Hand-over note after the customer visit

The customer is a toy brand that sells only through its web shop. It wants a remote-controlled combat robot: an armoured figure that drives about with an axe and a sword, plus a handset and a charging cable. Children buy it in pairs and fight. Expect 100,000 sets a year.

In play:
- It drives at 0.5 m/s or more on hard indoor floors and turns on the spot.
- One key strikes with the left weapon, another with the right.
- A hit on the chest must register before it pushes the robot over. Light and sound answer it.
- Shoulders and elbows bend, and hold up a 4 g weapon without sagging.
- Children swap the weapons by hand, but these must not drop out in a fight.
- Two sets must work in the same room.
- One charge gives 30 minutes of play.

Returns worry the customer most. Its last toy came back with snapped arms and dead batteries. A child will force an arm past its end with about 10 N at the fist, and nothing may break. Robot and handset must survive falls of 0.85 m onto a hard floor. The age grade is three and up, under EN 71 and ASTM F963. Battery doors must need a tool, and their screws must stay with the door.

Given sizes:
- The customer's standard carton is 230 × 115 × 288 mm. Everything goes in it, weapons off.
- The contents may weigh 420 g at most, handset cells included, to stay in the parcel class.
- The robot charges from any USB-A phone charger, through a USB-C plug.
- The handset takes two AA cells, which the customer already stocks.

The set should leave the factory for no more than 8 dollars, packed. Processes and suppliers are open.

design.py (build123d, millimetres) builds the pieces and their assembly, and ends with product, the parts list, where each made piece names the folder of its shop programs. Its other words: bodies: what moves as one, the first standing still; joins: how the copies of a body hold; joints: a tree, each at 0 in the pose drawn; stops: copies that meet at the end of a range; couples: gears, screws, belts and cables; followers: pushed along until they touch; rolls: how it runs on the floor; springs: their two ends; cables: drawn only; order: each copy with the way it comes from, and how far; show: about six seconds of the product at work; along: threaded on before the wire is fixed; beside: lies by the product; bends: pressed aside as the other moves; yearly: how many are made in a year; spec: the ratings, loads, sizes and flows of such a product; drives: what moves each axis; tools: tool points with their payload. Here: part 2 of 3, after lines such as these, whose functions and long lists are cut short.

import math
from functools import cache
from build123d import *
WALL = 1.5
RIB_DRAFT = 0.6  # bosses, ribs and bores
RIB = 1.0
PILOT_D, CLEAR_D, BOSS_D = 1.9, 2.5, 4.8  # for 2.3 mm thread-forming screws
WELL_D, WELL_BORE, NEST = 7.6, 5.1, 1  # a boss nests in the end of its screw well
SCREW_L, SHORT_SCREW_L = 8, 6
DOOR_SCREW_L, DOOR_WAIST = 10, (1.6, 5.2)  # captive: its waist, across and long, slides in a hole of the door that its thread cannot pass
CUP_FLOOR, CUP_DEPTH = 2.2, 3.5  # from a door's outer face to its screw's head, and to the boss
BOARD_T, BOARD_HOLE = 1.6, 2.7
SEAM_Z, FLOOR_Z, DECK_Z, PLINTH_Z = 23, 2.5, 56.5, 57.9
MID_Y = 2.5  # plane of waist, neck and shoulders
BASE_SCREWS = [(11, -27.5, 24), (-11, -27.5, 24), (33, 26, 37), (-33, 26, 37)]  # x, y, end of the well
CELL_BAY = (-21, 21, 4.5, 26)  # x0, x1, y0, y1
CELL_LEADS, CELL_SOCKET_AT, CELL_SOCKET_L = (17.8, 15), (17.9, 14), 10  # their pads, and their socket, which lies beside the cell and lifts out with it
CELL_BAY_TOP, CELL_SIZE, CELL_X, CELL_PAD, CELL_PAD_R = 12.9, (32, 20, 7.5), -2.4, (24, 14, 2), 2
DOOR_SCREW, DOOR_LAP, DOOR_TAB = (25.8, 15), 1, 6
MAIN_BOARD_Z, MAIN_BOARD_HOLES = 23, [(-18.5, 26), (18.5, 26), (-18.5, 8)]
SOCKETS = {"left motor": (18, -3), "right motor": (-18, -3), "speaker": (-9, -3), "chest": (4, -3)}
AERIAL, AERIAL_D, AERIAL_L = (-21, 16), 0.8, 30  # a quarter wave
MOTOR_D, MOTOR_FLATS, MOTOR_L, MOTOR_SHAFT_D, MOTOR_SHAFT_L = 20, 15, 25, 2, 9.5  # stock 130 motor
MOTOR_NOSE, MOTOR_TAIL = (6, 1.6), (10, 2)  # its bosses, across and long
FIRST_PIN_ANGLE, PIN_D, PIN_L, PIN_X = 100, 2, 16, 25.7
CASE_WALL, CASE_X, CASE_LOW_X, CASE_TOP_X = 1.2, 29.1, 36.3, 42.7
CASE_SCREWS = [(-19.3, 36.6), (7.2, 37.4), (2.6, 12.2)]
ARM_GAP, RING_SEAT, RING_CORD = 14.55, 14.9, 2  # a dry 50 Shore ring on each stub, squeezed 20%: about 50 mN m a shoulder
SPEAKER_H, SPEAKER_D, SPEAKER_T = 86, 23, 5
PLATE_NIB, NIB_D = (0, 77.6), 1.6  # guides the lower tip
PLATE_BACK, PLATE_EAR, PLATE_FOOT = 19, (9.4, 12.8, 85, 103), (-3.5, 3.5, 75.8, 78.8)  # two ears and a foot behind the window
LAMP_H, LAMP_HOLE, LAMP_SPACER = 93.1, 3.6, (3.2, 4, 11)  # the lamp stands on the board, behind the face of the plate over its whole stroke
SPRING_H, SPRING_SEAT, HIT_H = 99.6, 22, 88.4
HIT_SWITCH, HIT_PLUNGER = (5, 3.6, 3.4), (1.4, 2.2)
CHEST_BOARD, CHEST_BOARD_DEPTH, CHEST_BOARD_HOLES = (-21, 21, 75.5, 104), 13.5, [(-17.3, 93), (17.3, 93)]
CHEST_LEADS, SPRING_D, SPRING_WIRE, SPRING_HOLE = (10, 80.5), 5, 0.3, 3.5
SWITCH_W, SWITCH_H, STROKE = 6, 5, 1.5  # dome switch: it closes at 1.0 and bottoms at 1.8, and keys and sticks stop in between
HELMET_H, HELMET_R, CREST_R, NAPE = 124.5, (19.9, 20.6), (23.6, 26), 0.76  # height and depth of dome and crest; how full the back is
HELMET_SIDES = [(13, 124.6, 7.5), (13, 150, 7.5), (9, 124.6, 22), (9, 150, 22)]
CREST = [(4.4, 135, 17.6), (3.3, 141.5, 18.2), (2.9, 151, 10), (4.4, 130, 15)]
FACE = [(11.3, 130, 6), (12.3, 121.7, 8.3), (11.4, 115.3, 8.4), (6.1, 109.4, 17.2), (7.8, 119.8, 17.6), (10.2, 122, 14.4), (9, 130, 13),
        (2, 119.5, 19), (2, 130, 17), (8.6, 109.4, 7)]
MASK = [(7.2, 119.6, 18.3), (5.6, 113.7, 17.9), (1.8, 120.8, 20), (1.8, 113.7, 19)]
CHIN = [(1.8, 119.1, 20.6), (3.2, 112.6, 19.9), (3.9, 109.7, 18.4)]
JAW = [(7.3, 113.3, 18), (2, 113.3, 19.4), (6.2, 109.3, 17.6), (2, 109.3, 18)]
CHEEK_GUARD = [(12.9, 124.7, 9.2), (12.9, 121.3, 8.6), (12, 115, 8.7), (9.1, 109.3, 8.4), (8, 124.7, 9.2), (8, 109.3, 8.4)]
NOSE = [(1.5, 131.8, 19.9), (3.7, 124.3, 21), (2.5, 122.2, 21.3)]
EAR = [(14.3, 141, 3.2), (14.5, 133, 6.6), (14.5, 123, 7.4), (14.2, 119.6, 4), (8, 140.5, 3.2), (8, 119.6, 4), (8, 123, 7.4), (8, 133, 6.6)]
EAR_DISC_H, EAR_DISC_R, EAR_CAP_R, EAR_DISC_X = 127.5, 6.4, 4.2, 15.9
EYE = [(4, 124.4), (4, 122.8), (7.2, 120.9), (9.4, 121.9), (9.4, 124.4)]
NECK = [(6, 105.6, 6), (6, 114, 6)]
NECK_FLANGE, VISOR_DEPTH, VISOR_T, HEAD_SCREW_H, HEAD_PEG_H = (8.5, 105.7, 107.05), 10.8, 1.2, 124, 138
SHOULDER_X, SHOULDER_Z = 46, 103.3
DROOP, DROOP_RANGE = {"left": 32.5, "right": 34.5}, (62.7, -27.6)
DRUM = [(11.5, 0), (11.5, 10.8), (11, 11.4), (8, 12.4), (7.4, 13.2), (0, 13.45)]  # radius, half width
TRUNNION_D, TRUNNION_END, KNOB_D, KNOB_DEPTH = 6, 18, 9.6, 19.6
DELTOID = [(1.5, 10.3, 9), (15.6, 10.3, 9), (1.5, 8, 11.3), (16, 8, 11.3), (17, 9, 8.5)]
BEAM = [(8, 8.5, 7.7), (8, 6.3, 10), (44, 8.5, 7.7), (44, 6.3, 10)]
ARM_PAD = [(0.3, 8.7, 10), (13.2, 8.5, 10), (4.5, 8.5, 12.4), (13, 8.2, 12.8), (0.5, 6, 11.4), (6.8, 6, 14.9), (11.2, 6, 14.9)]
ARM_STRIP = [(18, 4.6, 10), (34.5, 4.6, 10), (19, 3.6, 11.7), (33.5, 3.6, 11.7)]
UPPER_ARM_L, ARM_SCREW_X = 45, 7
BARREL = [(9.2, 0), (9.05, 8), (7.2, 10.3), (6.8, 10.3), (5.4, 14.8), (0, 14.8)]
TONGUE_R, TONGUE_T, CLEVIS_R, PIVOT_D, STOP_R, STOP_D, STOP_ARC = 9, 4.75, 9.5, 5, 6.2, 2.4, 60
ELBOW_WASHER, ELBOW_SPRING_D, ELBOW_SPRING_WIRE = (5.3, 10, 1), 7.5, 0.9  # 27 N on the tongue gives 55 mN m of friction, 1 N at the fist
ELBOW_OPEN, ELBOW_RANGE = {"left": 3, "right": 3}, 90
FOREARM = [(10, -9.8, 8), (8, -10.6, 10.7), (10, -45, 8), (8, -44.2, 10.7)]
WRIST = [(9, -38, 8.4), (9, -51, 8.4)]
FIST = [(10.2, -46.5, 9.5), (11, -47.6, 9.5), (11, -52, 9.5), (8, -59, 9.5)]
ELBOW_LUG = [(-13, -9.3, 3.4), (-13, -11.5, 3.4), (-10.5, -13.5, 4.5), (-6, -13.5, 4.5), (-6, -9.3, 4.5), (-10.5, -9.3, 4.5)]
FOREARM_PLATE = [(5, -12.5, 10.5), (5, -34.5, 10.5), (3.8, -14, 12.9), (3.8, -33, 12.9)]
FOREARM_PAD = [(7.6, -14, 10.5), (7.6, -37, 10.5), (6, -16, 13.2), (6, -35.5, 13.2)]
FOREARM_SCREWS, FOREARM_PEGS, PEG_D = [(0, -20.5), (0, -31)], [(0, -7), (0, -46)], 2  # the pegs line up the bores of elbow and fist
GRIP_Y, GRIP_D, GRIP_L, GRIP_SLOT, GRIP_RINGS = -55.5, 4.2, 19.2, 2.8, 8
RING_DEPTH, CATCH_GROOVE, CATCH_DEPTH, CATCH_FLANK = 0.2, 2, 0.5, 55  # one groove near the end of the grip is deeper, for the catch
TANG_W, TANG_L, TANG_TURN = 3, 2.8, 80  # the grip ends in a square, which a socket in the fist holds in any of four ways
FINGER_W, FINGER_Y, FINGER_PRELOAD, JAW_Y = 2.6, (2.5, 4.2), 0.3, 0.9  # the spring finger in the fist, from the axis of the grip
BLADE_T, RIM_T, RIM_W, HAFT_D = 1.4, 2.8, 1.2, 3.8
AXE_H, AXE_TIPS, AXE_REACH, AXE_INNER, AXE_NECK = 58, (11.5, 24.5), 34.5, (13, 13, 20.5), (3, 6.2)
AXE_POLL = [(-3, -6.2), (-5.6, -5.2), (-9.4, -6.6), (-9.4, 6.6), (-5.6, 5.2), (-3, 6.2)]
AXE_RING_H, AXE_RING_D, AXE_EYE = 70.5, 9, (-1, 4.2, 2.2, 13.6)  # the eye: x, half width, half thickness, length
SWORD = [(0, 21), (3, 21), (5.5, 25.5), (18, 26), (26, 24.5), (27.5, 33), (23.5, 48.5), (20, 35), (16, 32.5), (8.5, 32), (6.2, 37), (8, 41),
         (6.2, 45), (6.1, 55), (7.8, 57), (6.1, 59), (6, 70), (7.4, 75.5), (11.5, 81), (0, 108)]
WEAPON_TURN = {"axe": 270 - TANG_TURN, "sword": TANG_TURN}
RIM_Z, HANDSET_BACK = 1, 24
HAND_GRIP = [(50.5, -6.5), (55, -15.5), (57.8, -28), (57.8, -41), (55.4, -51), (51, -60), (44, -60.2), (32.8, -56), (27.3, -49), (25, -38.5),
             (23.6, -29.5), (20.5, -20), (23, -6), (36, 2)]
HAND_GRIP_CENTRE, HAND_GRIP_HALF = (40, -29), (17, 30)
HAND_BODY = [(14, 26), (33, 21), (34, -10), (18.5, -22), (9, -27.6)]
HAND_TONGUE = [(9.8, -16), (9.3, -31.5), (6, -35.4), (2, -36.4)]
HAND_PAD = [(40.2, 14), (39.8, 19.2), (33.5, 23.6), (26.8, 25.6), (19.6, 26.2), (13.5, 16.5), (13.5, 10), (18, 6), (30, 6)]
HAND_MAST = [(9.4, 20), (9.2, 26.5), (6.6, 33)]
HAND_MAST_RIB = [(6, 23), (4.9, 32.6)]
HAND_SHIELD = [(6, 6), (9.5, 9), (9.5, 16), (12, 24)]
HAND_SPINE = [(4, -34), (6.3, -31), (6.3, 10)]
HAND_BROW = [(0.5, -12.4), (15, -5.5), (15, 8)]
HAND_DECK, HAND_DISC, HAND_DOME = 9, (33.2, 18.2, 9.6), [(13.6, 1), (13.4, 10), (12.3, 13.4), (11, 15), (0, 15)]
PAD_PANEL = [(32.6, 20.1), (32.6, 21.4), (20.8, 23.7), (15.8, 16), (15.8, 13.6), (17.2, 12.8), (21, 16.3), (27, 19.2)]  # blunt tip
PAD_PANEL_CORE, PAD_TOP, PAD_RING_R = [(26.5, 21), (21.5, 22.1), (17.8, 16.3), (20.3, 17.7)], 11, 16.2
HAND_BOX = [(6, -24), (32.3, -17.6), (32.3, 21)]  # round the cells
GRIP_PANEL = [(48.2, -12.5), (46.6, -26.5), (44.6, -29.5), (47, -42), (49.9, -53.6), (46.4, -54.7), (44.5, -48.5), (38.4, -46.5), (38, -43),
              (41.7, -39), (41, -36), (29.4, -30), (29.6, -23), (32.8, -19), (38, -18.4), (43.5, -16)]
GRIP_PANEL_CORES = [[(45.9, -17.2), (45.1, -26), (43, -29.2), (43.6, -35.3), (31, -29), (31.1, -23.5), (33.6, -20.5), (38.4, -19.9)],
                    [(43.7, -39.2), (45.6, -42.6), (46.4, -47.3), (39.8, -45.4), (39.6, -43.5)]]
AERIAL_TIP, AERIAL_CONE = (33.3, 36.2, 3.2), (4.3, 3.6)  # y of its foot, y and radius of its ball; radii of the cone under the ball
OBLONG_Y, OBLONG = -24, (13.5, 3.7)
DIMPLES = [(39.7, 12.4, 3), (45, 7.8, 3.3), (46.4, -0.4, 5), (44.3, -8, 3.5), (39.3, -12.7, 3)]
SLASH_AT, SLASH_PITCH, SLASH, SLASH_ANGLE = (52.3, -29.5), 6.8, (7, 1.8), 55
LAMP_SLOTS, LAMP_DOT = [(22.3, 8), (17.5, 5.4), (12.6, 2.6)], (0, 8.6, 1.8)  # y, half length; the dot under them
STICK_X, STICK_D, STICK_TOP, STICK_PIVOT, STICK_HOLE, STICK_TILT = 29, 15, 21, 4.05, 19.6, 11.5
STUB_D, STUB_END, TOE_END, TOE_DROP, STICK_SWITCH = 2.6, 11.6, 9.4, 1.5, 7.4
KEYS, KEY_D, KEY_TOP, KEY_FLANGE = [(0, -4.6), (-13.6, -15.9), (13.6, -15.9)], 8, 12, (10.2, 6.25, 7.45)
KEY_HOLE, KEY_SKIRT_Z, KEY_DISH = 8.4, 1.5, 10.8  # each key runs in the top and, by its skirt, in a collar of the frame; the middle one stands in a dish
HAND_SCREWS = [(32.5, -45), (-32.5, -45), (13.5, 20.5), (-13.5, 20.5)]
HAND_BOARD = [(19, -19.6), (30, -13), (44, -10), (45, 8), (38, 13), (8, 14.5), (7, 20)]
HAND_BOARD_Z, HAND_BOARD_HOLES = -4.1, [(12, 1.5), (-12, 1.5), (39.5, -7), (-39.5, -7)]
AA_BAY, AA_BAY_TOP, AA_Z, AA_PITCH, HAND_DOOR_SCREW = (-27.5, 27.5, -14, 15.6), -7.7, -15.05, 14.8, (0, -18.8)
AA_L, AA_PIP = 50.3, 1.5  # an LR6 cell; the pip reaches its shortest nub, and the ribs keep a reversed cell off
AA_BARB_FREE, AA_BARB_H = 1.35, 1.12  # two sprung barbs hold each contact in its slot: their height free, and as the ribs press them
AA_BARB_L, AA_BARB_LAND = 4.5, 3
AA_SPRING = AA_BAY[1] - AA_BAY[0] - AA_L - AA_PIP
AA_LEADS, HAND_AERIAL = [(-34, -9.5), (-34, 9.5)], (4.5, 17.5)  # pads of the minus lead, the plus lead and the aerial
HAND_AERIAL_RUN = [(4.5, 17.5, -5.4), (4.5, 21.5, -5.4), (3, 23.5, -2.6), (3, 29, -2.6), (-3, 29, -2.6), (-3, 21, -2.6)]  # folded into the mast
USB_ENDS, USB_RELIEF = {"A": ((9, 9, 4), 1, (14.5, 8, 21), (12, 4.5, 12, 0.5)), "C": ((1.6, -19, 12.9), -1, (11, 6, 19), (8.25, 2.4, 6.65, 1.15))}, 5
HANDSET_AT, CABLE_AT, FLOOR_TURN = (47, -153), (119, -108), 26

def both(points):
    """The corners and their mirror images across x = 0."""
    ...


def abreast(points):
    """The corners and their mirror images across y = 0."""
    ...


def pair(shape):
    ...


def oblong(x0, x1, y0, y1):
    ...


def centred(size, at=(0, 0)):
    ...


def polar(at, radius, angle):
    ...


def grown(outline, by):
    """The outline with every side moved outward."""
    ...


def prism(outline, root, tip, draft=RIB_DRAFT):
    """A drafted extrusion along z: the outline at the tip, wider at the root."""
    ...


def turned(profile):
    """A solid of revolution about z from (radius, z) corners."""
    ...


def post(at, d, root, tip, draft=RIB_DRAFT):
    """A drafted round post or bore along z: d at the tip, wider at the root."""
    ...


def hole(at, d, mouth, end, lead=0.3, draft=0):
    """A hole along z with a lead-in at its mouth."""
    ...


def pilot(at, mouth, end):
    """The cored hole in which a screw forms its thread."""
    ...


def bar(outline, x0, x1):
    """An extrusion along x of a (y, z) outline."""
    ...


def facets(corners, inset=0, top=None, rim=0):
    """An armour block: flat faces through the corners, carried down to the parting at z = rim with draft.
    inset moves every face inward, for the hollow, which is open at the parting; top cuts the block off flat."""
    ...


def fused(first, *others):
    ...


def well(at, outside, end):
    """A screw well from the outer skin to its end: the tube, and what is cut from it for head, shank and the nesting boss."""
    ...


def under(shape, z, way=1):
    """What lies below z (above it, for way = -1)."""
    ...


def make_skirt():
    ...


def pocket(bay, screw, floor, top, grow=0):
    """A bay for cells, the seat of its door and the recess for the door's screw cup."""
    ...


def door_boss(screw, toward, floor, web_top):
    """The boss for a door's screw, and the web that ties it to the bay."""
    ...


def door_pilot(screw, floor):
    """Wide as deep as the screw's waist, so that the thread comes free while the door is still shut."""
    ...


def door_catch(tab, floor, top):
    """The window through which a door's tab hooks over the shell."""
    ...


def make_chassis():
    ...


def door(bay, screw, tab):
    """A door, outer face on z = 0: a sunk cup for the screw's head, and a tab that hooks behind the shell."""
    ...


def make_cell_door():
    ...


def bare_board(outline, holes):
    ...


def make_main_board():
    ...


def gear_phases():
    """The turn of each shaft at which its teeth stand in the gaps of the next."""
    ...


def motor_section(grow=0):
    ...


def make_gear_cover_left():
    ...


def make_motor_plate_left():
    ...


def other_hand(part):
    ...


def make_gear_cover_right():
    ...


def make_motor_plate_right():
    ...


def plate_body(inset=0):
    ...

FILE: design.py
@cache
def make_chest_plate():
    board, back = CHEST_BOARD_DEPTH, PLATE_BACK - WALL
    with BuildPart() as room:
        add(plate_body(1.3))
        add(post(PLATE_NIB, NIB_D + 3, 35, back - 1), mode=Mode.SUBTRACT)
        add([post((0, HIT_H), 2.6, 35, board + HIT_SWITCH[2] + HIT_PLUNGER[1]), post((0, SPRING_H), 3.2, 35, back - 2)], mode=Mode.SUBTRACT)
        add(prism(centred((7, RIB), (0, SPRING_H)), 35, SPRING_SEAT), mode=Mode.SUBTRACT)
    with BuildPart() as plate:
        add(plate_body())
        add([room.part, post(PLATE_NIB, NIB_D + 0.8, 35, back - 1)], mode=Mode.SUBTRACT)
        add(post((0, SPRING_H), 3.1, back + 1, board - BOARD_T - 0.5))  # carries the spring and runs in the board
        # struck at one end, the plate rocks on the other and still gives the switch 0.7; the ribs take the blow
        (_, x1, h0, h1), (*foot_x, foot_h, _) = PLATE_EAR, PLATE_FOOT
        ear, foot = (prism(oblong(*box), back, PLATE_BACK - 0.05, 0) for box in (PLATE_EAR, PLATE_FOOT))
        side_rib, foot_rib = (prism(oblong(*box), back + 0.5, board + STROKE) for box in ((x1 - 2.6, x1 - 1.2, h0 + 0.2, h1 - 0.2), (foot_x[0] + 0.2, foot_x[1] - 0.2, foot_h + 0.6, foot_h + 2)))
        add([*pair(ear), foot, *pair(side_rib), foot_rib])
        add(post((0, LAMP_H), LAMP_HOLE, 26, 36, 0), mode=Mode.SUBTRACT)
    return plate.part


@cache
def make_chest_board():
    return bare_board(oblong(*CHEST_BOARD), [*((*at, BOARD_HOLE) for at in CHEST_BOARD_HOLES), (0, SPRING_H, SPRING_HOLE)])


def dome(radius, depth):
    """A dome over the helmet's centre, open at the joint."""
    arc = Edge.make_ellipse(radius, depth, Plane.XZ, 0, 90)
    foot = Wire.make_polygon([(0, 0, depth), (0, 0, -2), (radius, 0, -2), (radius, 0, 0)], close=False)
    return Solid.revolve(Face(Wire([arc, *foot.edges()])), 360, Axis.Z).rotate(Axis.Z, -90).translate((0, HELMET_H, 0))


def head_body(inset=0, front=True):
    full = 1 if front else NAPE
    helmet = dome(HELMET_R[0] - inset, HELMET_R[1] * full - inset) & facets(both(HELMET_SIDES), inset)
    crest = dome(CREST_R[0] - inset, CREST_R[1] * full - inset) & facets(both(CREST), inset, None if front else 14.5)
    blocks = [helmet, crest, facets(both(FACE), inset, None if front else 12.5), facets(both(NECK), inset), *pair(facets(EAR, inset))]
    if not inset:
        disc = turned([(0, 13), (EAR_DISC_R + 0.4, 13), (EAR_DISC_R - 0.2, EAR_DISC_X - 0.8), (EAR_CAP_R + 0.2, EAR_DISC_X - 0.7), (EAR_CAP_R, EAR_DISC_X - 0.15), (0, EAR_DISC_X)])
        blocks += pair(under(Plane((0, EAR_DISC_H, 0), x_dir=(0, 0, -1), z_dir=(1, 0, 0)) * disc, 0, -1))
        blocks += [facets(both(block)) for block in (MASK, CHIN, JAW, NOSE) if front] + pair(facets(CHEEK_GUARD))
    return fused(*blocks)


def head_half(front, inside):
    reach, h0, h1 = NECK_FLANGE
    with BuildPart() as half:
        add(head_body(0, front))
        add(prism(oblong(-reach, reach, h0, h1 - 0.1), 0, reach))
        add(head_body(WALL - 0.2, front).cut(*inside), mode=Mode.SUBTRACT)
    return half.part


def eyes(grow, root):
    return pair(prism(grown(EYE, grow), root, 24))


@cache
def make_head_front():
    boss_tip = VISOR_DEPTH + VISOR_T
    with BuildPart() as head:
        add(head_half(True, [post((0, HEAD_SCREW_H), BOSS_D, 22, boss_tip), post((0, HEAD_PEG_H), 4.4, 22, 0)]))
        add(eyes(0, 1), mode=Mode.SUBTRACT)
        add([pilot((0, HEAD_SCREW_H), boss_tip, 19), hole((0, HEAD_PEG_H), 2.35, 0, 16, draft=RIB_DRAFT)], mode=Mode.SUBTRACT)
    return head.part


@cache
def make_head_back():
    at = (0, HEAD_SCREW_H)
    tube = post(at, WELL_D, HELMET_R[1], -VISOR_DEPTH)
    with BuildPart() as head:
        add(head_half(False, [tube, post((0, HEAD_PEG_H), 3.4, 20, 0)]))
        add([under(tube, 1), post((0, HEAD_PEG_H), 2.1, 1, -3)])
        add([post(at, WELL_BORE, HELMET_R[1], WALL - VISOR_DEPTH), post(at, CLEAR_D, 0, -VISOR_DEPTH - 1, 0)], mode=Mode.SUBTRACT)
    return head.part


@cache
def make_visor():
    """The black eyes, clamped behind the face by the head's screw."""
    with BuildPart() as visor:
        add([eye & facets(both(FACE), 0.5) for eye in eyes(-0.15, VISOR_DEPTH)])
        with BuildSketch(Plane.XY.offset(VISOR_DEPTH)), Locations((0, HEAD_SCREW_H - 0.5)):
            RectangleRounded(16.4, 7, 1.5)
        extrude(amount=VISOR_T)
        add(post((0, HEAD_SCREW_H), CLEAR_D, 0, 20, 0), mode=Mode.SUBTRACT)
    return visor.part


# ---------------------------------------------------------------- arms

ELBOW = (UPPER_ARM_L, 0)


def flipped(corners, way):
    return [(*p[:-1], p[-1] * way) for p in corners]


def round_block(profile, inset, way, at=(0, 0)):
    """A turned block that stands on the seam; inset as for facets."""
    ring = grown(both(profile), -inset)[:len(profile)]
    low = -(inset > 0)
    return turned(flipped([(0, low), (ring[0][0], low), *ring[1:-1], (0, ring[-1][1])], way)).translate((*at, 0))


def upper_arm_body(way, inset=0):
    """way = 1 is the outer half, with pad and strip; -1 the inner half, with the screws."""
    half = [(r - inset * (r > 0), y - inset) for r, y in DRUM[1:]]
    drum = turned([*half, *((r, -y) for r, y in reversed(half))]).rotate(Axis.X, 90).rotate(Axis.Y, 90 * way)
    blocks = [DELTOID, BEAM] + [ARM_PAD] * (way > 0) + [ARM_STRIP] * (way > 0 and not inset)
    barrel = [round_block(BARREL if not inset else [*BARREL[:3], (0, BARREL[2][1])], inset, way, ELBOW)]
    if inset and way > 0:  # the inner half's cap is its screw well
        barrel.append(post(ELBOW, 2 * (BARREL[-2][0] + 0.2 - inset), 6, BARREL[-1][1] - inset, 4))
    return fused(under(drum, -way * (inset > 0), -way), *barrel, *(facets(flipped(abreast(block), way), inset) for block in blocks))


def clevis(way):
    """The gap in which the forearm's tongue turns."""
    return prism(oblong(UPPER_ARM_L - CLEVIS_R, UPPER_ARM_L + 12, -12, 12), -way, way * (TONGUE_T + 0.25))


def upper_arm_half(way, inside):
    stub = Solid.make_cylinder(TRUNNION_D / 2, TRUNNION_END - 12.4, Plane((0, 12.4, 0), z_dir=(0, 1, 0)))
    stub = under(stub.chamfer(0.4, None, [stub.edges().sort_by(Axis.Y)[-1]]), 0, -way)
    bulkhead = prism(oblong(UPPER_ARM_L - CLEVIS_R - 1.2, UPPER_ARM_L - CLEVIS_R + 0.2, -12, 12), 12 * way, -2 * way)
    with BuildPart() as half:
        add(upper_arm_body(way))
        add([stub, stub.mirror(Plane.XZ)])
        add(upper_arm_body(way, WALL).cut(bulkhead, *inside), mode=Mode.SUBTRACT)
        add(clevis(way), mode=Mode.SUBTRACT)
    return half.part


@cache
def make_upper_arm_outer():
    pivot_end = -TONGUE_T - 0.05 - NEST
    with BuildPart() as arm:
        add(upper_arm_half(1, [post((ARM_SCREW_X, 0), BOSS_D, 16, 0)]))
        add([post(ELBOW, PIVOT_D - 0.2, 13.8, pivot_end + 0.3), post(ELBOW, PIVOT_D - 0.8, pivot_end + 0.3, pivot_end, 45), post((ARM_SCREW_X, 0), BOSS_D - 0.05, 1, -NEST)])
        add([pilot(ELBOW, pivot_end, 13.2), pilot((ARM_SCREW_X, 0), -NEST, 13.2)], mode=Mode.SUBTRACT)
        add(turned([(2.6, 15.5), (4, 15.5), (3.9, 14.4), (2.7, 14.4)]).translate((*ELBOW, 0)), mode=Mode.SUBTRACT)  # the ring on the elbow cap
    return arm.part


@cache
def make_upper_arm_inner():
    wells = [well((ARM_SCREW_X, 0), -12, 0), well(ELBOW, -BARREL[-1][1], -TONGUE_T - 0.05)]
    with BuildPart() as arm:
        add(upper_arm_half(-1, [wells[0][0]]))
        add(under(wells[1][0], -10, -1))
        with BuildSketch(Plane((*ELBOW, -9.3))):  # the lug that stops the elbow
            SlotArc(Edge.make_circle(STOP_R, start_angle=180 - STOP_ARC / 2, end_angle=180 + STOP_ARC / 2), STOP_D + 0.1)
        extrude(amount=9, taper=RIB_DRAFT)
        for size in ((6.8, 1.2), (1.2, 14.8)):  # ribs that brace it
            add(prism(centred(size, (UPPER_ARM_L - STOP_R - 0.3, 0)), -TONGUE_T - 4.5, -TONGUE_T - 0.3) & upper_arm_body(-1, 0.5))
        add([cut for _, cuts in wells for cut in cuts], mode=Mode.SUBTRACT)
    return arm.part


def forearm_body(way, inset=0):
    tongue = [(TONGUE_R, 0), (TONGUE_R - 0.1, TONGUE_T), (0, TONGUE_T)]
    blocks = [both(FOREARM), both(WRIST), both(FIST), both([(7, -2, TONGUE_T), (7, -15, TONGUE_T)]), both(FOREARM_PLATE if way > 0 else FOREARM_PAD)]
    return fused(round_block(tongue, inset, way), *(facets(flipped(block, way), inset) for block in blocks + [ELBOW_LUG] * (not inset)))


CATCH_Z = GRIP_L * (CATCH_GROOVE / GRIP_RINGS - 0.5)
FINGER_TIP = CATCH_Z - 1.8


def grip_bore(way):
    """Round, and at the bottom of the inner half square, for the weapon's tang."""
    if way > 0:
        return post((0, GRIP_Y), GRIP_D + 0.25, 11, 0)
    step, square = TANG_L - GRIP_L / 2 - 0.2, centred((TANG_W + 0.15, TANG_W + 0.15))
    socket = prism(square, step + 0.5, -11, 0).rotate(Axis.Z, TANG_TURN).translate((0, GRIP_Y, 0))
    return fused(post((0, GRIP_Y), GRIP_D + 0.3, 0, step), socket)


def behind_jaws(way):
    """The room in which the spring finger works; beyond its tip the bore is whole again, and bears the end of the grip."""
    return prism(oblong(-5, 5, GRIP_Y + JAW_Y, GRIP_Y + 6), -3 * way, 13 if way > 0 else FINGER_TIP - 0.4)


def finger_window():
    """Lets the mould form the face of the finger and the top of its barb; the weapon's collar covers it."""
    return prism(oblong(-FINGER_W / 2, FINGER_W / 2, GRIP_Y, GRIP_Y + FINGER_Y[0] - 0.16), 11, CATCH_Z)

def spring_finger():
    """Its barb has a 45 degree lead-in and a steeper holding flank, and is drawn 0.3 into the grip's groove: 0.7 N at rest, and about 6 N to pull the weapon out."""
    (front, back), root, tip = FINGER_Y, FIST[0][2] - WALL + 0.5, FINGER_TIP
    point = GRIP_D / 2 - CATCH_DEPTH - FINGER_PRELOAD
    face = front - 0.16
    rise, drop = (0.15 + (face - point) / math.tan(math.radians(angle)) for angle in (45, CATCH_FLANK))
    outline = [(front, root), (face, CATCH_Z + rise), (point, CATCH_Z + 0.15), (point, CATCH_Z - 0.15), (face, CATCH_Z - drop), (face + 0.1, tip), (back - 0.6, tip), (back, root)]
    return bar([(GRIP_Y + y, z) for y, z in outline], -FINGER_W, FINGER_W) & prism(centred((FINGER_W - 0.35, 20), (0, GRIP_Y)), root + 1, tip - 1)


def forearm_half(way, inside):
    jaws = [post((0, GRIP_Y), GRIP_D + 2.6, 12 * way, -2 * way).cut(behind_jaws(way)),
            prism(oblong(-GRIP_SLOT / 2 - 1.3, GRIP_SLOT / 2 + 1.3, -62, GRIP_Y), 12 * way, -2 * way)]
    with BuildPart() as half:
        add(forearm_body(way))
        add(forearm_body(way, WALL).cut(post((0, 0), PIVOT_D + 2.6, 6 * way, -2 * way), *jaws, *inside), mode=Mode.SUBTRACT)
        add([post((0, 0), PIVOT_D + 0.2, 0, TONGUE_T * way), hole((0, 0), PIVOT_D + 0.1, TONGUE_T * way, 0, 0.35)], mode=Mode.SUBTRACT)
        # the fist's slot, and the bore that takes a weapon
        add([prism(oblong(-GRIP_SLOT / 2, GRIP_SLOT / 2, -62, GRIP_Y), 11 * way, 0), grip_bore(way)], mode=Mode.SUBTRACT)
    return half.part


@cache
def make_forearm_outer_left():
    with BuildPart() as arm:
        add(forearm_half(1, [*(post(at, BOSS_D, 14, 0) for at in FOREARM_SCREWS), *(post(at, PEG_D + 0.6, 10, 0) for at in FOREARM_PEGS)]))
        add([post(at, PEG_D - 0.05, 1, -2.5) for at in FOREARM_PEGS])
        add(finger_window(), mode=Mode.SUBTRACT)
        add(spring_finger())
        add([post(at, BOSS_D - 0.05, 1, -NEST) for at in FOREARM_SCREWS])
        add([pilot(at, -NEST, 9.3) for at in FOREARM_SCREWS], mode=Mode.SUBTRACT)
    return arm.part


def stop_slot(width, root, tip):
    """The curved slot whose ends stop the elbow."""
    with BuildPart() as slot:
        with BuildSketch(Plane.XY.offset(root)):
            SlotArc(Edge.make_circle(STOP_R, start_angle=180 - ELBOW_RANGE - STOP_ARC / 2, end_angle=180 + STOP_ARC / 2), width)
        extrude(amount=tip - root, taper=RIB_DRAFT)
    return slot.part.solid()


@cache
def make_forearm_inner_left():
    wells = [well(at, -FOREARM_PAD[-1][2], 0) for at in FOREARM_SCREWS]
    slot_wall = stop_slot(STOP_D + 0.3 + 2 * 1.8, -TONGUE_T, 2)  # the lug bears on the tongue's whole depth
    with BuildPart() as arm:
        add(forearm_half(-1, [slot_wall, *(tube for tube, _ in wells), *(post(at, PEG_D + 2, -10, 0) for at in FOREARM_PEGS)]))
        add([cut for _, cuts in wells for cut in cuts], mode=Mode.SUBTRACT)
        add([hole(at, PEG_D + 0.1, 0, -depth, draft=RIB_DRAFT) for at, depth in zip(FOREARM_PEGS, (TONGUE_T - WALL, 6.5))], mode=Mode.SUBTRACT)
        add(stop_slot(STOP_D + 0.3, 0, -TONGUE_T - 1), mode=Mode.SUBTRACT)
    return arm.part


@cache
def make_forearm_outer_right():
    return other_hand(make_forearm_outer_left())


@cache
def make_forearm_inner_right():
    return other_hand(make_forearm_inner_left())


# ---------------------------------------------------------------- weapons

def haft(length):
    """The square tang, the ringed grip, its collar and the shaft above it, along y."""
    pitch, r = GRIP_L / GRIP_RINGS, GRIP_D / 2
    rings = [(r - 0.9, 0), (r, 0.7)]
    for k in range(CATCH_GROOVE, GRIP_RINGS):
        depth, flank = (CATCH_DEPTH, CATCH_FLANK) if k == CATCH_GROOVE else (RING_DEPTH, 45)
        rings += [(r, k * pitch - depth / math.tan(math.radians(flank)) - 0.15), (r - depth, k * pitch - 0.15), (r - depth, k * pitch + 0.15), (r, k * pitch + depth + 0.15)]
    collar = [(r, GRIP_L), (r + 0.9, GRIP_L), (r + 0.9, GRIP_L + 0.8), (HAFT_D / 2, GRIP_L + 1.6)]
    flat = bar([(TANG_W / 2, -1), (TANG_W / 2, TANG_L), (TANG_W / 2 + 1, TANG_L + 1), (TANG_W / 2 + 1, -1)], -GRIP_D, GRIP_D)
    shaft = turned([(0, 0), *rings, *collar, (HAFT_D / 2, length), (0, length)])
    return shaft.cut(*(flat.rotate(Axis.Z, 90 * k) for k in range(4))).rotate(Axis.X, -90)


@cache
def make_axe():
    (tip_x, tip_y), (arc_x, arc_y, arc_reach), (neck_x, neck_y) = AXE_TIPS, AXE_INNER, AXE_NECK
    with BuildPart() as axe:
        with BuildSketch(Plane((0, AXE_H, 0))) as blade:
            with BuildLine():
                ThreePointArc((tip_x, -tip_y), (AXE_REACH, 0), (tip_x, tip_y))
                for side in (1, -1):
                    ThreePointArc((tip_x, side * tip_y), (arc_x + 0.5, side * (tip_y + arc_y) / 2), (arc_x, side * arc_y))
                    ThreePointArc((arc_x, side * arc_y), (neck_x + 6, side * (neck_y + 1.8)), (neck_x, side * neck_y))
                Polyline((neck_x, -neck_y), *AXE_POLL, (neck_x, neck_y))
            make_face()
        extrude(amount=RIM_T / 2, both=True)
        # sunk panels inside the rim, parted by a curved rib and the eye
        with BuildSketch(Plane((0, AXE_H, BLADE_T / 2)), Plane((0, AXE_H, -RIM_T / 2))):
            add(offset(blade.sketch_local, -RIM_W, mode=Mode.PRIVATE))
            radius = (arc_y ** 2 + (arc_reach - arc_x) ** 2) / (2 * (arc_reach - arc_x))
            with BuildSketch(mode=Mode.SUBTRACT), Locations((arc_reach - radius, 0)):
                Circle(radius + RIM_W / 2)
                Circle(radius - RIM_W / 2, mode=Mode.SUBTRACT)
            with Locations((-1.4, 0)):
                Rectangle(9.6, 20, mode=Mode.SUBTRACT)
        extrude(amount=(RIM_T - BLADE_T) / 2, mode=Mode.SUBTRACT)
        add(haft(AXE_H + neck_y))
        eye_x, *eye_section, eye_l = AXE_EYE
        with BuildSketch(Plane.XZ.offset(-AXE_H)), Locations((eye_x, 0)):
            Ellipse(*eye_section)
        extrude(amount=eye_l / 2, both=True)
        with BuildSketch(Plane((0, AXE_RING_H, 0))):
            with PolarLocations(AXE_RING_D / 6, 3, start_angle=90):
                Circle(AXE_RING_D / 3)
                Circle(AXE_RING_D / 3 - RIM_W, mode=Mode.SUBTRACT)
            with Locations((0, -AXE_RING_D / 2 - 0.6)):
                Rectangle(3, 3.4)
        extrude(amount=1, both=True)
    return axe.part


@cache
def make_sword():
    tip = SWORD[-1][1]
    with BuildPart() as sword:
        with BuildSketch() as blade:
            Polygon(*both(SWORD), align=None)
            fillet(blade.vertices().filter_by(lambda v: v.Y > 21.2), 0.7)  # blunt, for a child
        extrude(amount=RIM_T / 2 - 0.2, both=True)
        with BuildSketch(Plane.XY.offset(BLADE_T / 2), Plane.XY.offset(-RIM_T / 2)):
            add(offset(blade.sketch_local, -RIM_W, mode=Mode.PRIVATE))
            with Locations((0, 41), (0, 57)):
                Rectangle(20, RIM_W, mode=Mode.SUBTRACT)
        extrude(amount=(RIM_T - BLADE_T) / 2, mode=Mode.SUBTRACT)
        add(turned([(0, 22), (1.7, 22), (1.5, tip - 20), (0.75, tip - 6), (0, tip - 6)]).rotate(Axis.X, -90))  # the midrib
        with BuildSketch(Plane((0, 27, 0))):
            Polygon((0, -4.5), (3.2, 0), (0, 4.5), (-3.2, 0), align=None)
        extrude(amount=2.05, both=True, taper=20)
        add(haft(24))
    return sword.part


# ---------------------------------------------------------------- handset

HAND_TAB = (-DOOR_TAB / 2, DOOR_TAB / 2, AA_BAY[3] - 0.2, AA_BAY[3] + 3)
AA_Y = [(AA_BAY[2] + AA_BAY[3]) / 2 + side * AA_PITCH / 2 for side in (-1, 1)]
STICKS = [(-STICK_X, 0, 0), (STICK_X, 0, 90)]  # x, y, turn: the left one rocks fore and aft, the right one sideways
HAND_SWITCHES = [*KEYS, *(polar(at, STICK_SWITCH, at[2] + turn) for at in STICKS for turn in (90, -90))]


def bevelled(outline, top, bevel, inset=0):
    """A flat block on the rim, with a bevel round its top."""
    way = math.copysign(1, top)
    corners = [(*p, top - way * bevel) for p in outline] + [(round(x, 3), round(y, 3), top) for x, y in grown(outline, -bevel)]
    return facets(corners, inset, rim=way * RIM_Z)


def grip_outline(across=1, along=1, z=0):
    cx, cy = HAND_GRIP_CENTRE
    points = [(cx + (x - cx) * across, cy + (y - cy) * along, z) for x, y in HAND_GRIP]
    return Wire([Edge.make_spline(points, periodic=True, parameters=list(range(len(points) + 1)))])


@cache
def hand_grip(top, inset=0):
    """The right-hand grip: a cushion lofted through shrinking copies of its outline."""
    way, sections = math.copysign(1, top), []
    for angle in range(0, 81, 10):
        rise, full = math.sin(math.radians(angle)), math.cos(math.radians(angle)) ** 0.65
        across, along = ((1 - inset / half) * (full - 0.02 * rise) for half in HAND_GRIP_HALF)
        sections.append(grip_outline(across, along, way * (RIM_Z - 0.5 + (abs(top) - inset - RIM_Z + 0.5) * rise)))
    return under(Solid.make_loft(sections), way * (RIM_Z - 0.3 * (inset > 0)), -way)


def handset_body(way, inset=0):
    """way = 1 is the top shell, -1 the back."""
    disc_x, disc_r, disc_top = HAND_DISC
    deck, disc_top, pad_top, grip_top = (HAND_DECK, disc_top, PAD_TOP, 8.6) if way > 0 else (-12, 13, -10, -20)
    disc = round_block([(disc_r, 0), (disc_r - 0.2, disc_top - 3), (disc_r - 2, disc_top), (0, disc_top)], inset, way, (disc_x, 0))
    pad = bevelled(HAND_PAD, pad_top, 1.2, inset).cut(post((STICK_X, 0), 2 * (PAD_RING_R + inset), 14, HAND_DECK - 1.6))
    sides = [under(disc, way * (RIM_Z - 0.6 * (inset > 0)), -way), pad, hand_grip(grip_top, inset)]
    blocks = [bevelled(both(HAND_BODY), deck, 1.8, inset), bevelled(both(HAND_TONGUE), way * 8.2, 1.5, inset), bevelled(both(HAND_MAST), way * 6, 2.5, inset)]
    if way > 0:
        sides.append(under(round_block(HAND_DOME, inset, way, (STICK_X, 0)), 3, -1))
        blocks += [bevelled(both(outline), HAND_DECK + rise, 0.8) for outline, rise in ((HAND_SHIELD, 1.3), (HAND_SPINE, 0.9), (HAND_BROW, 0.5)) if not inset]
        blocks += [bevelled(both(HAND_MAST_RIB), 6.8, 0.5)] * (not inset)
    else:
        blocks.append(bevelled(both(HAND_BOX), -HANDSET_BACK, 1.2, inset))
    return fused(*blocks, *(half for block in sides for half in pair(block)))


def slot_prism(at, size, angle, root, tip):
    with BuildPart() as slot:
        with BuildSketch(Plane.XY.offset(root)), Locations(at):
            SlotOverall(*size, rotation=angle)
        extrude(amount=tip - root, taper=RIB_DRAFT)
    return slot.part.solid()


def panel_windows(grow=0):
    """Where the grey frame shows through the top shell."""
    oblong_size = [size + 2 * grow + 0.2 for size in OBLONG]
    return [*pair(prism(grown(GRIP_PANEL, grow), RIM_Z, 12)), *pair(prism(grown(PAD_PANEL, grow), RIM_Z, 12)), slot_prism((0, OBLONG_Y), oblong_size, 90, RIM_Z, 12)]


def stub_bearings(root, tip, reach):
    """Forks for the sticks' stubs: half in the frame, half in the top shell."""
    fork = prism(oblong(reach, STUB_END + 0.6 * (root > tip), -3, 3), root, tip).cut(Solid.make_cylinder(STUB_D / 2 + 0.12, 20, Plane((0, 0, STICK_PIVOT), z_dir=(1, 0, 0))))
    return [fork.rotate(Axis.Z, turn + end).translate((x, y, 0)) for x, y, turn in STICKS for end in (0, 180)]


@cache
def make_handset_top():
    boss_end = -RIM_Z - NEST
    with BuildPart() as top:
        add(handset_body(1))
        add(handset_body(1, WALL).cut(*(post(at, BOSS_D, 12, 0) for at in HAND_SCREWS)), mode=Mode.SUBTRACT)
        add([post(at, BOSS_D - 0.05, RIM_Z + 1, boss_end) for at in HAND_SCREWS])
        domes = Compound(pair(round_block(HAND_DOME, WALL / 3, 1, (STICK_X, 0))))
        add([fork & domes for fork in stub_bearings(HAND_DOME[-1][1], STICK_PIVOT + 0.05, STICK_HOLE / 2 + 0.3)])
        add([pilot(at, boss_end, 6) for at in HAND_SCREWS], mode=Mode.SUBTRACT)
        add(panel_windows(0.1), mode=Mode.SUBTRACT)
        add([post(at, STICK_HOLE, 11, 16, 0) for at in STICKS] + [hole(at, KEY_HOLE, HAND_DECK - WALL - 0.1, 12, 0.4) for at in KEYS], mode=Mode.SUBTRACT)
        add([post(KEYS[0], KEY_DISH - 1.2, HAND_DECK + 1.5, HAND_DECK + 0.2, 40), post(LAMP_DOT, LAMP_DOT[2], 12, HAND_DECK + 0.8)], mode=Mode.SUBTRACT)
        with BuildSketch(Plane.XY.offset(7)):  # the lamp shines through three curved slots
            for y, half in LAMP_SLOTS:
                SlotArc(Edge.make_three_point_arc((-half + 0.7, y - half / 6), (0, y), (half - 0.7, y - half / 6)), 1.4)
        extrude(amount=5, dir=(0, 0, 1), mode=Mode.SUBTRACT)
        add([post(at, at[2], 12, HAND_DISC[2] - 0.5) for at in both(DIMPLES)], mode=Mode.SUBTRACT)
        add([post(at, at[2] - 1.6, HAND_DISC[2] - 0.6, HAND_DISC[2] - 0.15, 45) for at in both(DIMPLES)])  # a rivet head in each
        for k in range(3):
            slash = slot_prism((SLASH_AT[0], SLASH_AT[1] - k * SLASH_PITCH), SLASH, SLASH_ANGLE, 12, 2).cut(hand_grip(8.6, 0.45))
            add(pair(slash), mode=Mode.SUBTRACT)
    return top.part


def aerial_tip(inset=0):
    foot, r = AERIAL_TIP[0] + inset, AERIAL_TIP[2] - inset
    cone = [(r, foot)] if inset else list(zip(AERIAL_CONE, AERIAL_TIP))
    profile = [(0, foot), *cone, (r, AERIAL_TIP[1])]
    arc = Edge.make_circle(r, Plane((0, AERIAL_TIP[1], 0)), 0, 90)
    outline = Wire([*Wire.make_polygon([(0, AERIAL_TIP[1] + r), *profile], close=False).edges(), arc])
    return Solid.revolve(Face(outline), -180, Axis.Y).translate((0, 0, -RIM_Z))


def frame_cores(grow=0):
    """The hollows under the grey panels and the aerial tip."""
    cores = [prism(grown(core, grow), -2, 5.2 + grow) for core in GRIP_PANEL_CORES] + [prism(grown(PAD_PANEL_CORE, grow), -2, PAD_TOP - 1.8 + grow)]
    return [*(side for core in cores for side in pair(core)), aerial_tip(WALL - grow).translate((0, 0, -0.05))]


@cache
def make_handset_frame():
    """The grey layer between the shells: it carries the board, the sticks' bearings, the panels and the aerial tip."""
    grip_panel, _, pad_panel, _, oblong_panel = panel_windows(-0.1)
    with BuildPart() as frame:
        with BuildSketch(Plane.XY.offset(-RIM_Z)):
            for outline in (both(HAND_BODY), both(HAND_TONGUE), both(HAND_MAST), HAND_PAD):
                add(Face(Wire.make_polygon(grown(outline, 0.5))))
            with Locations((HAND_DISC[0], 0)):
                Circle(HAND_DISC[1] + 0.4)
            add(Face(grip_outline(1.04, 1.02)))
            mirror(about=Plane.YZ)
        extrude(amount=2 * RIM_Z, dir=(0, 0, 1))
        add([*pair(grip_panel & hand_grip(8.6, 0.25)), *pair(under(pad_panel, PAD_TOP - 0.3)), under(oblong_panel, HAND_DECK + 0.7), aerial_tip()])
        add(frame_cores(), mode=Mode.SUBTRACT)
        add(stub_bearings(0, STICK_PIVOT - 0.05, STICK_D / 2 + 0.3))
        add([post(at, 11.4, 0, KEY_FLANGE[1] - STROKE) for at in KEYS])  # the keys stop on these collars
        add([post(at, BOSS_D, 0, z) for at in HAND_BOARD_HOLES for z in (HAND_BOARD_Z + BOARD_T, 4.5)])
        add([post(at, KEY_HOLE + 0.05, -2, 6) for at in KEYS] + [post(at, BOSS_D + 0.3, -2, 2, 0) for at in HAND_SCREWS], mode=Mode.SUBTRACT)
        add([hole(at, KEY_HOLE, KEY_FLANGE[1] - STROKE, 3) for at in KEYS], mode=Mode.SUBTRACT)
        add([pilot(at, HAND_BOARD_Z + BOARD_T, 5) for at in HAND_BOARD_HOLES], mode=Mode.SUBTRACT)
        with BuildSketch(Plane.XY.offset(-RIM_Z)):
            for x, y, turn in STICKS:
                with Locations((x, y)):
                    Rectangle(SWITCH_W + 1.4, 2 * STICK_SWITCH + SWITCH_W + 0.6, rotation=turn)
            with Locations((0, LAMP_SLOTS[1][0])):
                Circle(2.2)
        extrude(amount=2 * RIM_Z, mode=Mode.SUBTRACT)
    return frame.part


def aa_pocket(grow=0):
    return pocket(AA_BAY, HAND_DOOR_SCREW, -HANDSET_BACK, AA_BAY_TOP, grow)


@cache
def make_handset_back():
    wells = [well(at, -HANDSET_BACK, -RIM_Z) for at in HAND_SCREWS]
    with BuildPart() as room:
        add(handset_body(-1, WALL))
        add([prism(centred((5, 6), (x, y + 5)), -HANDSET_BACK, 0) for x, y in HAND_SCREWS[2:]], mode=Mode.SUBTRACT)  # webs from the upper wells to the wall
        add([*aa_pocket(WALL), *(tube for tube, _ in wells), *door_boss(HAND_DOOR_SCREW, (0, 1), -HANDSET_BACK, 11 - HANDSET_BACK)], mode=Mode.SUBTRACT)
    with BuildPart() as back:
        add(handset_body(-1))
        add(room.part, mode=Mode.SUBTRACT)
        add([cut for _, cuts in wells for cut in cuts], mode=Mode.SUBTRACT)
        add([*aa_pocket(), door_catch(HAND_TAB, -HANDSET_BACK, AA_BAY_TOP)], mode=Mode.SUBTRACT)
        add(door_pilot(HAND_DOOR_SCREW, -HANDSET_BACK), mode=Mode.SUBTRACT)
        # ribs that hold the contacts against the ends of the bay, and slots for two solder tags
        middle = sum(AA_Y) / 2
        for y0, y1 in ((AA_BAY[2] - 0.5, AA_Y[0] - 4.2), (middle - 3.2, middle + 3.2), (AA_Y[1] + 4.2, AA_BAY[3] + 0.5)):
            add(pair(prism(oblong(AA_BAY[1] - 2.1, AA_BAY[1] - 1.1, y0, y1), AA_BAY_TOP + 0.5, AA_BAY_TOP - 6)))
        add([prism(centred((1.1, 3), (AA_BAY[0] + 0.45, y)), AA_BAY_TOP - 0.1, AA_BAY_TOP + 2, 0) for y in AA_Y], mode=Mode.SUBTRACT)
    return back.part


@cache
def make_handset_door():
    return door(AA_BAY, HAND_DOOR_SCREW, oblong(*HAND_TAB))


def cap(d, bottom, top, crown, wall):
    """A hollow key with a domed top."""
    with BuildPart() as key:
        for r, z, mode in ((d / 2, top, Mode.ADD), (d / 2 - wall, top - wall, Mode.SUBTRACT)):
            with BuildSketch(Plane.XZ):
                with BuildLine():
                    Polyline((0, z), (0, bottom), (r + 0.015 * (z - bottom), bottom), (r, z - crown))
                    TangentArc((0, z), (r, z - crown), tangent=(1, 0))
                make_face()
            revolve(axis=Axis.Z, mode=mode)
    return key.part


@cache
def make_stick():
    with BuildPart() as stick:
        add(cap(STICK_D - 0.3, -TOE_DROP, STICK_TOP - STICK_PIVOT, 3, WALL))
        for turn in (0, 180):
            add(Solid.make_cylinder(STUB_D / 2, STUB_END - 6.8, Plane((6.8, 0, 0), z_dir=(1, 0, 0))).rotate(Axis.Z, turn))
            add(prism(oblong(-2, 2, 6.6, TOE_END), -TOE_DROP, 0.3, 0).rotate(Axis.Z, turn))  # presses a dome
    return stick.part


@cache
def make_key():
    d, low, high = KEY_FLANGE
    with BuildPart() as key:
        add(cap(KEY_D, low, KEY_TOP, 1.2, 1.2))
        add(turned([(KEY_D / 2 - 0.5, low), (d / 2, low), (d / 2, high), (KEY_D / 2 - 0.5, high)]))
        r = KEY_D / 2
        add(turned([(r - 1.1, low), (r + 0.12, low), (r + 0.06, KEY_SKIRT_Z + 0.3), (r - 0.25, KEY_SKIRT_Z), (r - 1.04, KEY_SKIRT_Z)]))  # the skirt
        add(post((0, 0), 2.4, KEY_TOP - 0.8, HAND_BOARD_Z + BOARD_T + SWITCH_H + 0.05))
    return key.part


@cache
def make_handset_board():
    return bare_board(both(HAND_BOARD), [(*at, BOARD_HOLE) for at in HAND_BOARD_HOLES])


# ---------------------------------------------------------------- small and bought parts

@cache
def make_screw(length):
    return turned([(0, -length), (0.25, -length), (1.15, 1.84 - length), (1.15, 0), (2.2, 0), (2.2, 1.1), (1.45, 1.9), (0, 1.9)])


@cache
def make_door_screw():
    r, waist = DOOR_WAIST[0] / 2, DOOR_WAIST[1]
    return turned([(0, -DOOR_SCREW_L), (0.7, -DOOR_SCREW_L), (1.15, 0.9 - DOOR_SCREW_L), (1.15, -waist), (r, -waist), (r, 0), (2.2, 0), (2.2, 1.1), (1.45, 1.9), (0, 1.9)])


@cache
def make_pin():
    r = PIN_D / 2
    return turned([(0, 0), (r - 0.2, 0), (r, 0.2), (r, PIN_L - 0.2), (r - 0.2, PIN_L), (0, PIN_L)])


@cache
def make_motor():
    with BuildPart() as motor:
        extrude(motor_section(), -MOTOR_L)
        add([post((0, 0), MOTOR_NOSE[0], 0, MOTOR_NOSE[1], 0), post((0, 0), MOTOR_TAIL[0], -MOTOR_L, -MOTOR_L - MOTOR_TAIL[1], 0)])
        with Locations((-3, MOTOR_FLATS / 2, 2 - MOTOR_L), (3, MOTOR_FLATS / 2, 2 - MOTOR_L)):  # solder tags
            Box(1.6, 3.6, 0.4)
        add(post((0, 0), MOTOR_SHAFT_D + 0.06, -MOTOR_L - 1, 2, 0), mode=Mode.SUBTRACT)
    return motor.part


@cache
def make_motor_shaft():
    return post((0, 0), MOTOR_SHAFT_D, -MOTOR_L - 0.9, MOTOR_SHAFT_L, 0)


@cache
def make_capacitor():
    """A ceramic disc lying on the can, its leads on the motor's tags."""
    with BuildPart() as capacitor:
        with Locations((0, 0, 4.5)):
            Cylinder(2.2, 1.5, rotation=(90, 0, 0))
        for side in (1, -1):
            add(Solid.extrude(Face(Wire.make_polygon([(side * x, -0.25, z) for x, z in ((2.7, 0), (3.3, 0), (1.2, 4), (0.6, 4))])), (0, 0.5, 0)))
    return capacitor.part


@cache
def make_aerial():
    return post((0, 0), AERIAL_D, 0, AERIAL_L, 0)


@cache
def make_handset_aerial():
    with BuildPart() as aerial:
        with BuildLine() as run:
            FilletPolyline((*HAND_AERIAL, HAND_BOARD_Z), *HAND_AERIAL_RUN, radius=1)
        with BuildSketch(Plane((*HAND_AERIAL, HAND_BOARD_Z))):
            Circle(AERIAL_D / 2)
        sweep(path=run.wire())
    return aerial.part


@cache
def make_cell():
    with BuildPart() as cell:
        Box(*CELL_SIZE, align=(Align.CENTER, Align.CENTER, Align.MIN))
        fillet(cell.edges().filter_by(Axis.X), 1.5)
    return cell.part


@cache
def make_cell_pad():
    with BuildPart() as pad:
        with BuildSketch():
            RectangleRounded(*CELL_PAD[:2], CELL_PAD_R)
        extrude(amount=CELL_PAD[2])
    return pad.part


@cache
def make_speaker():
    r = SPEAKER_D / 2
    return turned([(0, -0.8), (r - 1.5, -0.4), (r - 1.5, 0), (r, 0), (r, -2.2), (7, -3), (6, -SPEAKER_T), (0, -SPEAKER_T)])


@cache
def make_lamp():
    with BuildPart() as lamp:
        add(turned([(0, 0), (1.9, 0), (1.9, 1), (1.5, 1), (1.5, 3.66), (0, 3.66)]))
        with Locations((0, 0, 3.66)):
            Sphere(1.5)
        with Locations((-1.25, 0, 0), (1.25, 0, 0)):
            Box(0.5, 0.5, LAMP_SPACER[2], align=(Align.CENTER, Align.CENTER, Align.MAX))
    return lamp.part


@cache
def make_hit_switch():
    return prism(centred(HIT_SWITCH[:2]), 0, HIT_SWITCH[2], 0).cut(post((0, 0), HIT_PLUNGER[0] + 0.1, 0.4, HIT_SWITCH[2], 0))


@cache
def make_hit_plunger():
    r, top = HIT_PLUNGER[0] / 2, HIT_SWITCH[2] + HIT_PLUNGER[1]
    return turned([(0, HIT_SWITCH[2] - 1), (r, HIT_SWITCH[2] - 1), (r, top - 0.3), (r - 0.3, top), (0, top)])


@cache
def make_dome_switch():
    return fused(prism(centred((SWITCH_W, SWITCH_W)), 0, 1.6, 0), turned([(0, 1), (2.7, 1), (2.7, 2), (1.7, 3.4), (1.6, SWITCH_H), (0, SWITCH_H)]))


@cache
def make_plate_spring():
    return turned(oblong(SPRING_D / 2 - SPRING_WIRE, SPRING_D / 2, 0, SPRING_SEAT - CHEST_BOARD_DEPTH))


ELBOW_SEATS = (TONGUE_T + 0.05 + ELBOW_WASHER[2], BARREL[-1][1] - WALL)


@cache
def make_elbow_spring():
    return turned(oblong(ELBOW_SPRING_D / 2 - ELBOW_SPRING_WIRE, ELBOW_SPRING_D / 2, 0, ELBOW_SEATS[1] - ELBOW_SEATS[0]))


@cache
def make_washer(bore, outside, thickness):
    return turned(oblong(bore / 2, outside / 2, 0, thickness))


@cache
def make_socket(ways, length=6):
    """JST PH header or in-line socket, 2 mm pitch, with its keyway."""
    width = 2 * ways + 1.9
    return prism(centred((width, 4.5)), 6 - length, 6, 0).cut(prism(centred((width - 1.1, 3.4)), 1.5, 7, 0), prism(centred((1.4, 2), (0, -2)), 2.5, 7, 0))


@cache
def make_plug(ways):
    width = 2 * ways + 1.8
    return fused(prism(centred((width - 0.96, 3.44)), 1.5, 7, 0), prism(centred((width, 4.4)), 6.1, 8, 0), prism(centred((1.2, 1), (0, -1.7)), 3, 7, 0))


@cache
def make_contact(springs):
    """AA contact plate, facing +z; springs: for each cell, a conical spring (True) or a pip. A single one has a solder tag."""
    width, places = AA_PITCH * (len(springs) - 1) + 11, [AA_PITCH * (k - (len(springs) - 1) / 2) for k in range(len(springs))]
    high = AA_BAY_TOP - AA_Z
    edge, root = width / 2, high - 1
    knee, tip = root - AA_BARB_L + AA_BARB_LAND, root - AA_BARB_L
    plate = prism(oblong(-edge, edge, -5, high), 0, 0.4, 0).cut(*pair(prism(oblong(edge - 1, edge, tip, root), 0, 0.4, 0)))
    blocks = [plate, *pair(bar([(root, 0), (root, 0.4), (knee, AA_BARB_H), (tip, AA_BARB_H), (tip, AA_BARB_H - 0.4), (knee, AA_BARB_H - 0.4)], edge - 1, edge))]
    blocks += [turned([(0, 0.2), (3.6, 0.2), (2.2, AA_SPRING), (0, AA_SPRING)] if spring else [(0, 0.2), (2.8, 0.2), (2, AA_PIP), (0, AA_PIP)]).translate((x, 0, 0)) for x, spring in zip(places, springs)]
    return fused(*blocks, *[prism(oblong(-1.2, 1.2, high - 1, high + 2.6), 0, 0.4, 0)] * (len(springs) == 1))


@cache
def make_aa_cell():
    return turned([(0, 0), (6.75, 0), (7.15, 0.5), (7.15, 48.6), (6.75, 49.1), (2.55, 49.1), (2.55, AA_L), (0, AA_L)])

@cache
def make_usb_cable():
    """The charging cable as it comes, in a tied hank."""
    hank = [USB_ENDS["A"][0], (9, 3, 4), (4.2, -12, 1.5), (11, -38, 1.5), (5, -47, 1.5), (-5, -47, 1.5), (-11, -38, 1.5), (-4.2, -12, 1.5), (-15.5, 22, 1.5), (-10, 32, 1.5),
            (-2.5, 24, 1.5), (0, -12, 1.5), (6.6, -35, 4.8), (0, -44, 4.8), (-6.6, -35, 4.8), (-3.3, -12, 4.8), (-11.8, 20, 4.8), (-6, 28, 4.8), (0.4, 20, 4.8), (3.3, -12, 4.8),
            (9.4, -37, 8.2), (0, -47, 8.2), (-9.4, -37, 8.2), (-3.2, -12, 8.2), (-6, 31, 9.6), (0, 39, 9.8), (5.4, 31, 9.8), (1.2, -8, 9.6), (1.6, -16, 12.9), USB_ENDS["C"][0]]
    with BuildPart() as cable:
        with BuildLine() as lay:
            FilletPolyline(*hank, radius=5)
        with BuildSketch(Plane(lay.wire() @ 0, z_dir=lay.wire() % 0)):
            Circle(1.5)
        sweep(path=lay.wire())
        for (x, y, z), way, body, _ in USB_ENDS.values():
            ribs = [((6, 6, 0.9), start, 2.9) for start in (0, 1.7, 3.4)]
            for size, start, radius in (((4.8, 4.8, USB_RELIEF + 1), -0.5, 2.3), *ribs, (body, USB_RELIEF, 1.5)):
                with BuildSketch(Plane((x, y + way * start, z), x_dir=(1, 0, 0), z_dir=(0, way, 0))):
                    RectangleRounded(*size[:2], radius)
                extrude(amount=size[2])
        with BuildSketch(Plane((0, -12, 6.4), x_dir=(1, 0, 0), z_dir=(0, 1, 0))):  # the tie
            RectangleRounded(15, 12.7, 3)
        extrude(amount=0.8, both=True)
    return cable.part


@cache
def make_usb_shell(kind):
    (x, y, z), way, body, (width, height, length, radius) = USB_ENDS[kind]
    root = Plane((x, y + way * (USB_RELIEF + body[2]), z), x_dir=(1, 0, 0), z_dir=(0, way, 0))
    with BuildPart() as shell:
        with BuildSketch(root):
            RectangleRounded(width, height, radius)
        extrude(amount=length)
        with BuildSketch(root.offset(1)):
            RectangleRounded(width - 0.6, height - 0.6, radius - 0.3)
        extrude(amount=length, mode=Mode.SUBTRACT)
        if kind == "A":  # the latch windows
            with Locations((x, y + USB_RELIEF + body[2] + length - 6, z)), GridLocations(5.8, 0, 2, 1):
                Box(2.4, 2, height + 1, mode=Mode.SUBTRACT)
    return shell.part


# ---------------------------------------------------------------- assembly

HANDS = {"left": 1, "right": -1}
FRONT = Plane((0, MID_Y, 0), x_dir=(1, 0, 0), z_dir=(0, -1, 0)).location
BACK = Plane((0, MID_Y, 0), x_dir=(-1, 0, 0), z_dir=(0, 1, 0)).location
HANDSET = Pos(*HANDSET_AT, HANDSET_BACK) * Rot(0, 0, FLOOR_TURN)
CABLE = Pos(*CABLE_AT) * Rot(0, 0, FLOOR_TURN)
OVER = Rot(180, 0, 0)
SEAT = NEST + WALL  # from the end of a well to its screw's head
BOARD_TOP = MAIN_BOARD_Z + BOARD_T
CELL_AT = (CELL_X, sum(CELL_BAY[2:]) / 2, FLOOR_Z + WALL)
CELL_SOCKET = Plane((*CELL_SOCKET_AT, FLOOR_Z + WALL + 2.25), x_dir=(-1, 0, 0), z_dir=(0, 1, 0)).location


def drive(hand, at=(0, 0), x=0, turn=0):
    """A place in one wheel's gearbox, its z pointing outward."""
    side = HANDS[hand]
    return Plane((side * x, *at), x_dir=(0, side, 0), z_dir=(side, 0, 0)).location * Rot(0, 0, side * turn)


def upper_arm(hand):
    side = HANDS[hand]
    return Pos(side * SHOULDER_X, MID_Y, SHOULDER_Z) * Rot(0, side * DROOP[hand], 0) * Rot(0, 0, 90 - 90 * side)


def forearm(hand):
    side = HANDS[hand]
    return upper_arm(hand) * Pos(*ELBOW) * Rot(0, 0, 90 * side - 90 + side * ELBOW_OPEN[hand])


def weapon(hand, name):
    return forearm(hand) * Pos(0, GRIP_Y, -GRIP_L / 2) * Rot(0, 0, WEAPON_TURN[name]) * Rot(90, 0, 0)


def socket(name):
    return Pos(*SOCKETS[name], BOARD_TOP)


def contact(end, y):
    """A contact plate against one end of the handset's bay."""
    return HANDSET * Plane((end * AA_BAY[1], y, AA_Z), x_dir=(0, -end, 0), z_dir=(-end, 0, 0)).location


if __name__ == "__main__":
    phases, two_way = gear_phases(), ["left motor", "right motor", "speaker"]
    screw, short_screw = make_screw(SCREW_L), make_screw(SHORT_SCREW_L)
    ring = Solid.make_torus((TRUNNION_D + RING_CORD) / 2, RING_CORD / 2)
    assembly = Compound(children=[
        Pos() * make_chassis(),  # Chassis-1
        Pos() * make_skirt(),  # Skirt-1
        *[Pos(x, y, z - SEAT) * OVER * screw for x, y, z in BASE_SCREWS],  # Base screw
        Pos(0, 0, FLOOR_Z) * make_cell_door(),  # Cell door-1
        Pos(*DOOR_SCREW, FLOOR_Z + CUP_FLOOR) * OVER * make_door_screw(),  # Door screw-1
        Pos(*CELL_AT) * make_cell(),  # Cell-1
        Pos(*CELL_AT[:2], CELL_BAY_TOP - CELL_PAD[2]) * make_cell_pad(),  # Cell pad-1
        Pos(0, 0, MAIN_BOARD_Z) * make_main_board(),  # Main board-1
        *[Pos(*at, BOARD_TOP) * screw for at in MAIN_BOARD_HOLES],  # Board screw
        *[socket(name) * make_socket(2) for name in two_way],  # Socket
        *[socket(name) * make_plug(2) for name in two_way],  # Plug
        CELL_SOCKET * make_socket(2, CELL_SOCKET_L),  # Cell socket-1
        CELL_SOCKET * make_plug(2),  # Plug-4
        Pos(*AERIAL, BOARD_TOP) * make_aerial(),  # Aerial-1
        socket("chest") * make_socket(4),  # Chest socket-1
        socket("chest") * make_plug(4),  # Chest plug-1
        drive("left") * make_motor_plate_left(),  # Motor plate left-1
        drive("right") * make_motor_plate_right(),  # Motor plate right-1
        drive("left") * make_gear_cover_left(),  # Gear cover left-1
        drive("right") * make_gear_cover_right(),  # Gear cover right-1
        *[drive(hand, at, CASE_X + CASE_WALL) * short_screw for hand in HANDS for at in CASE_SCREWS],  # Gearbox screw
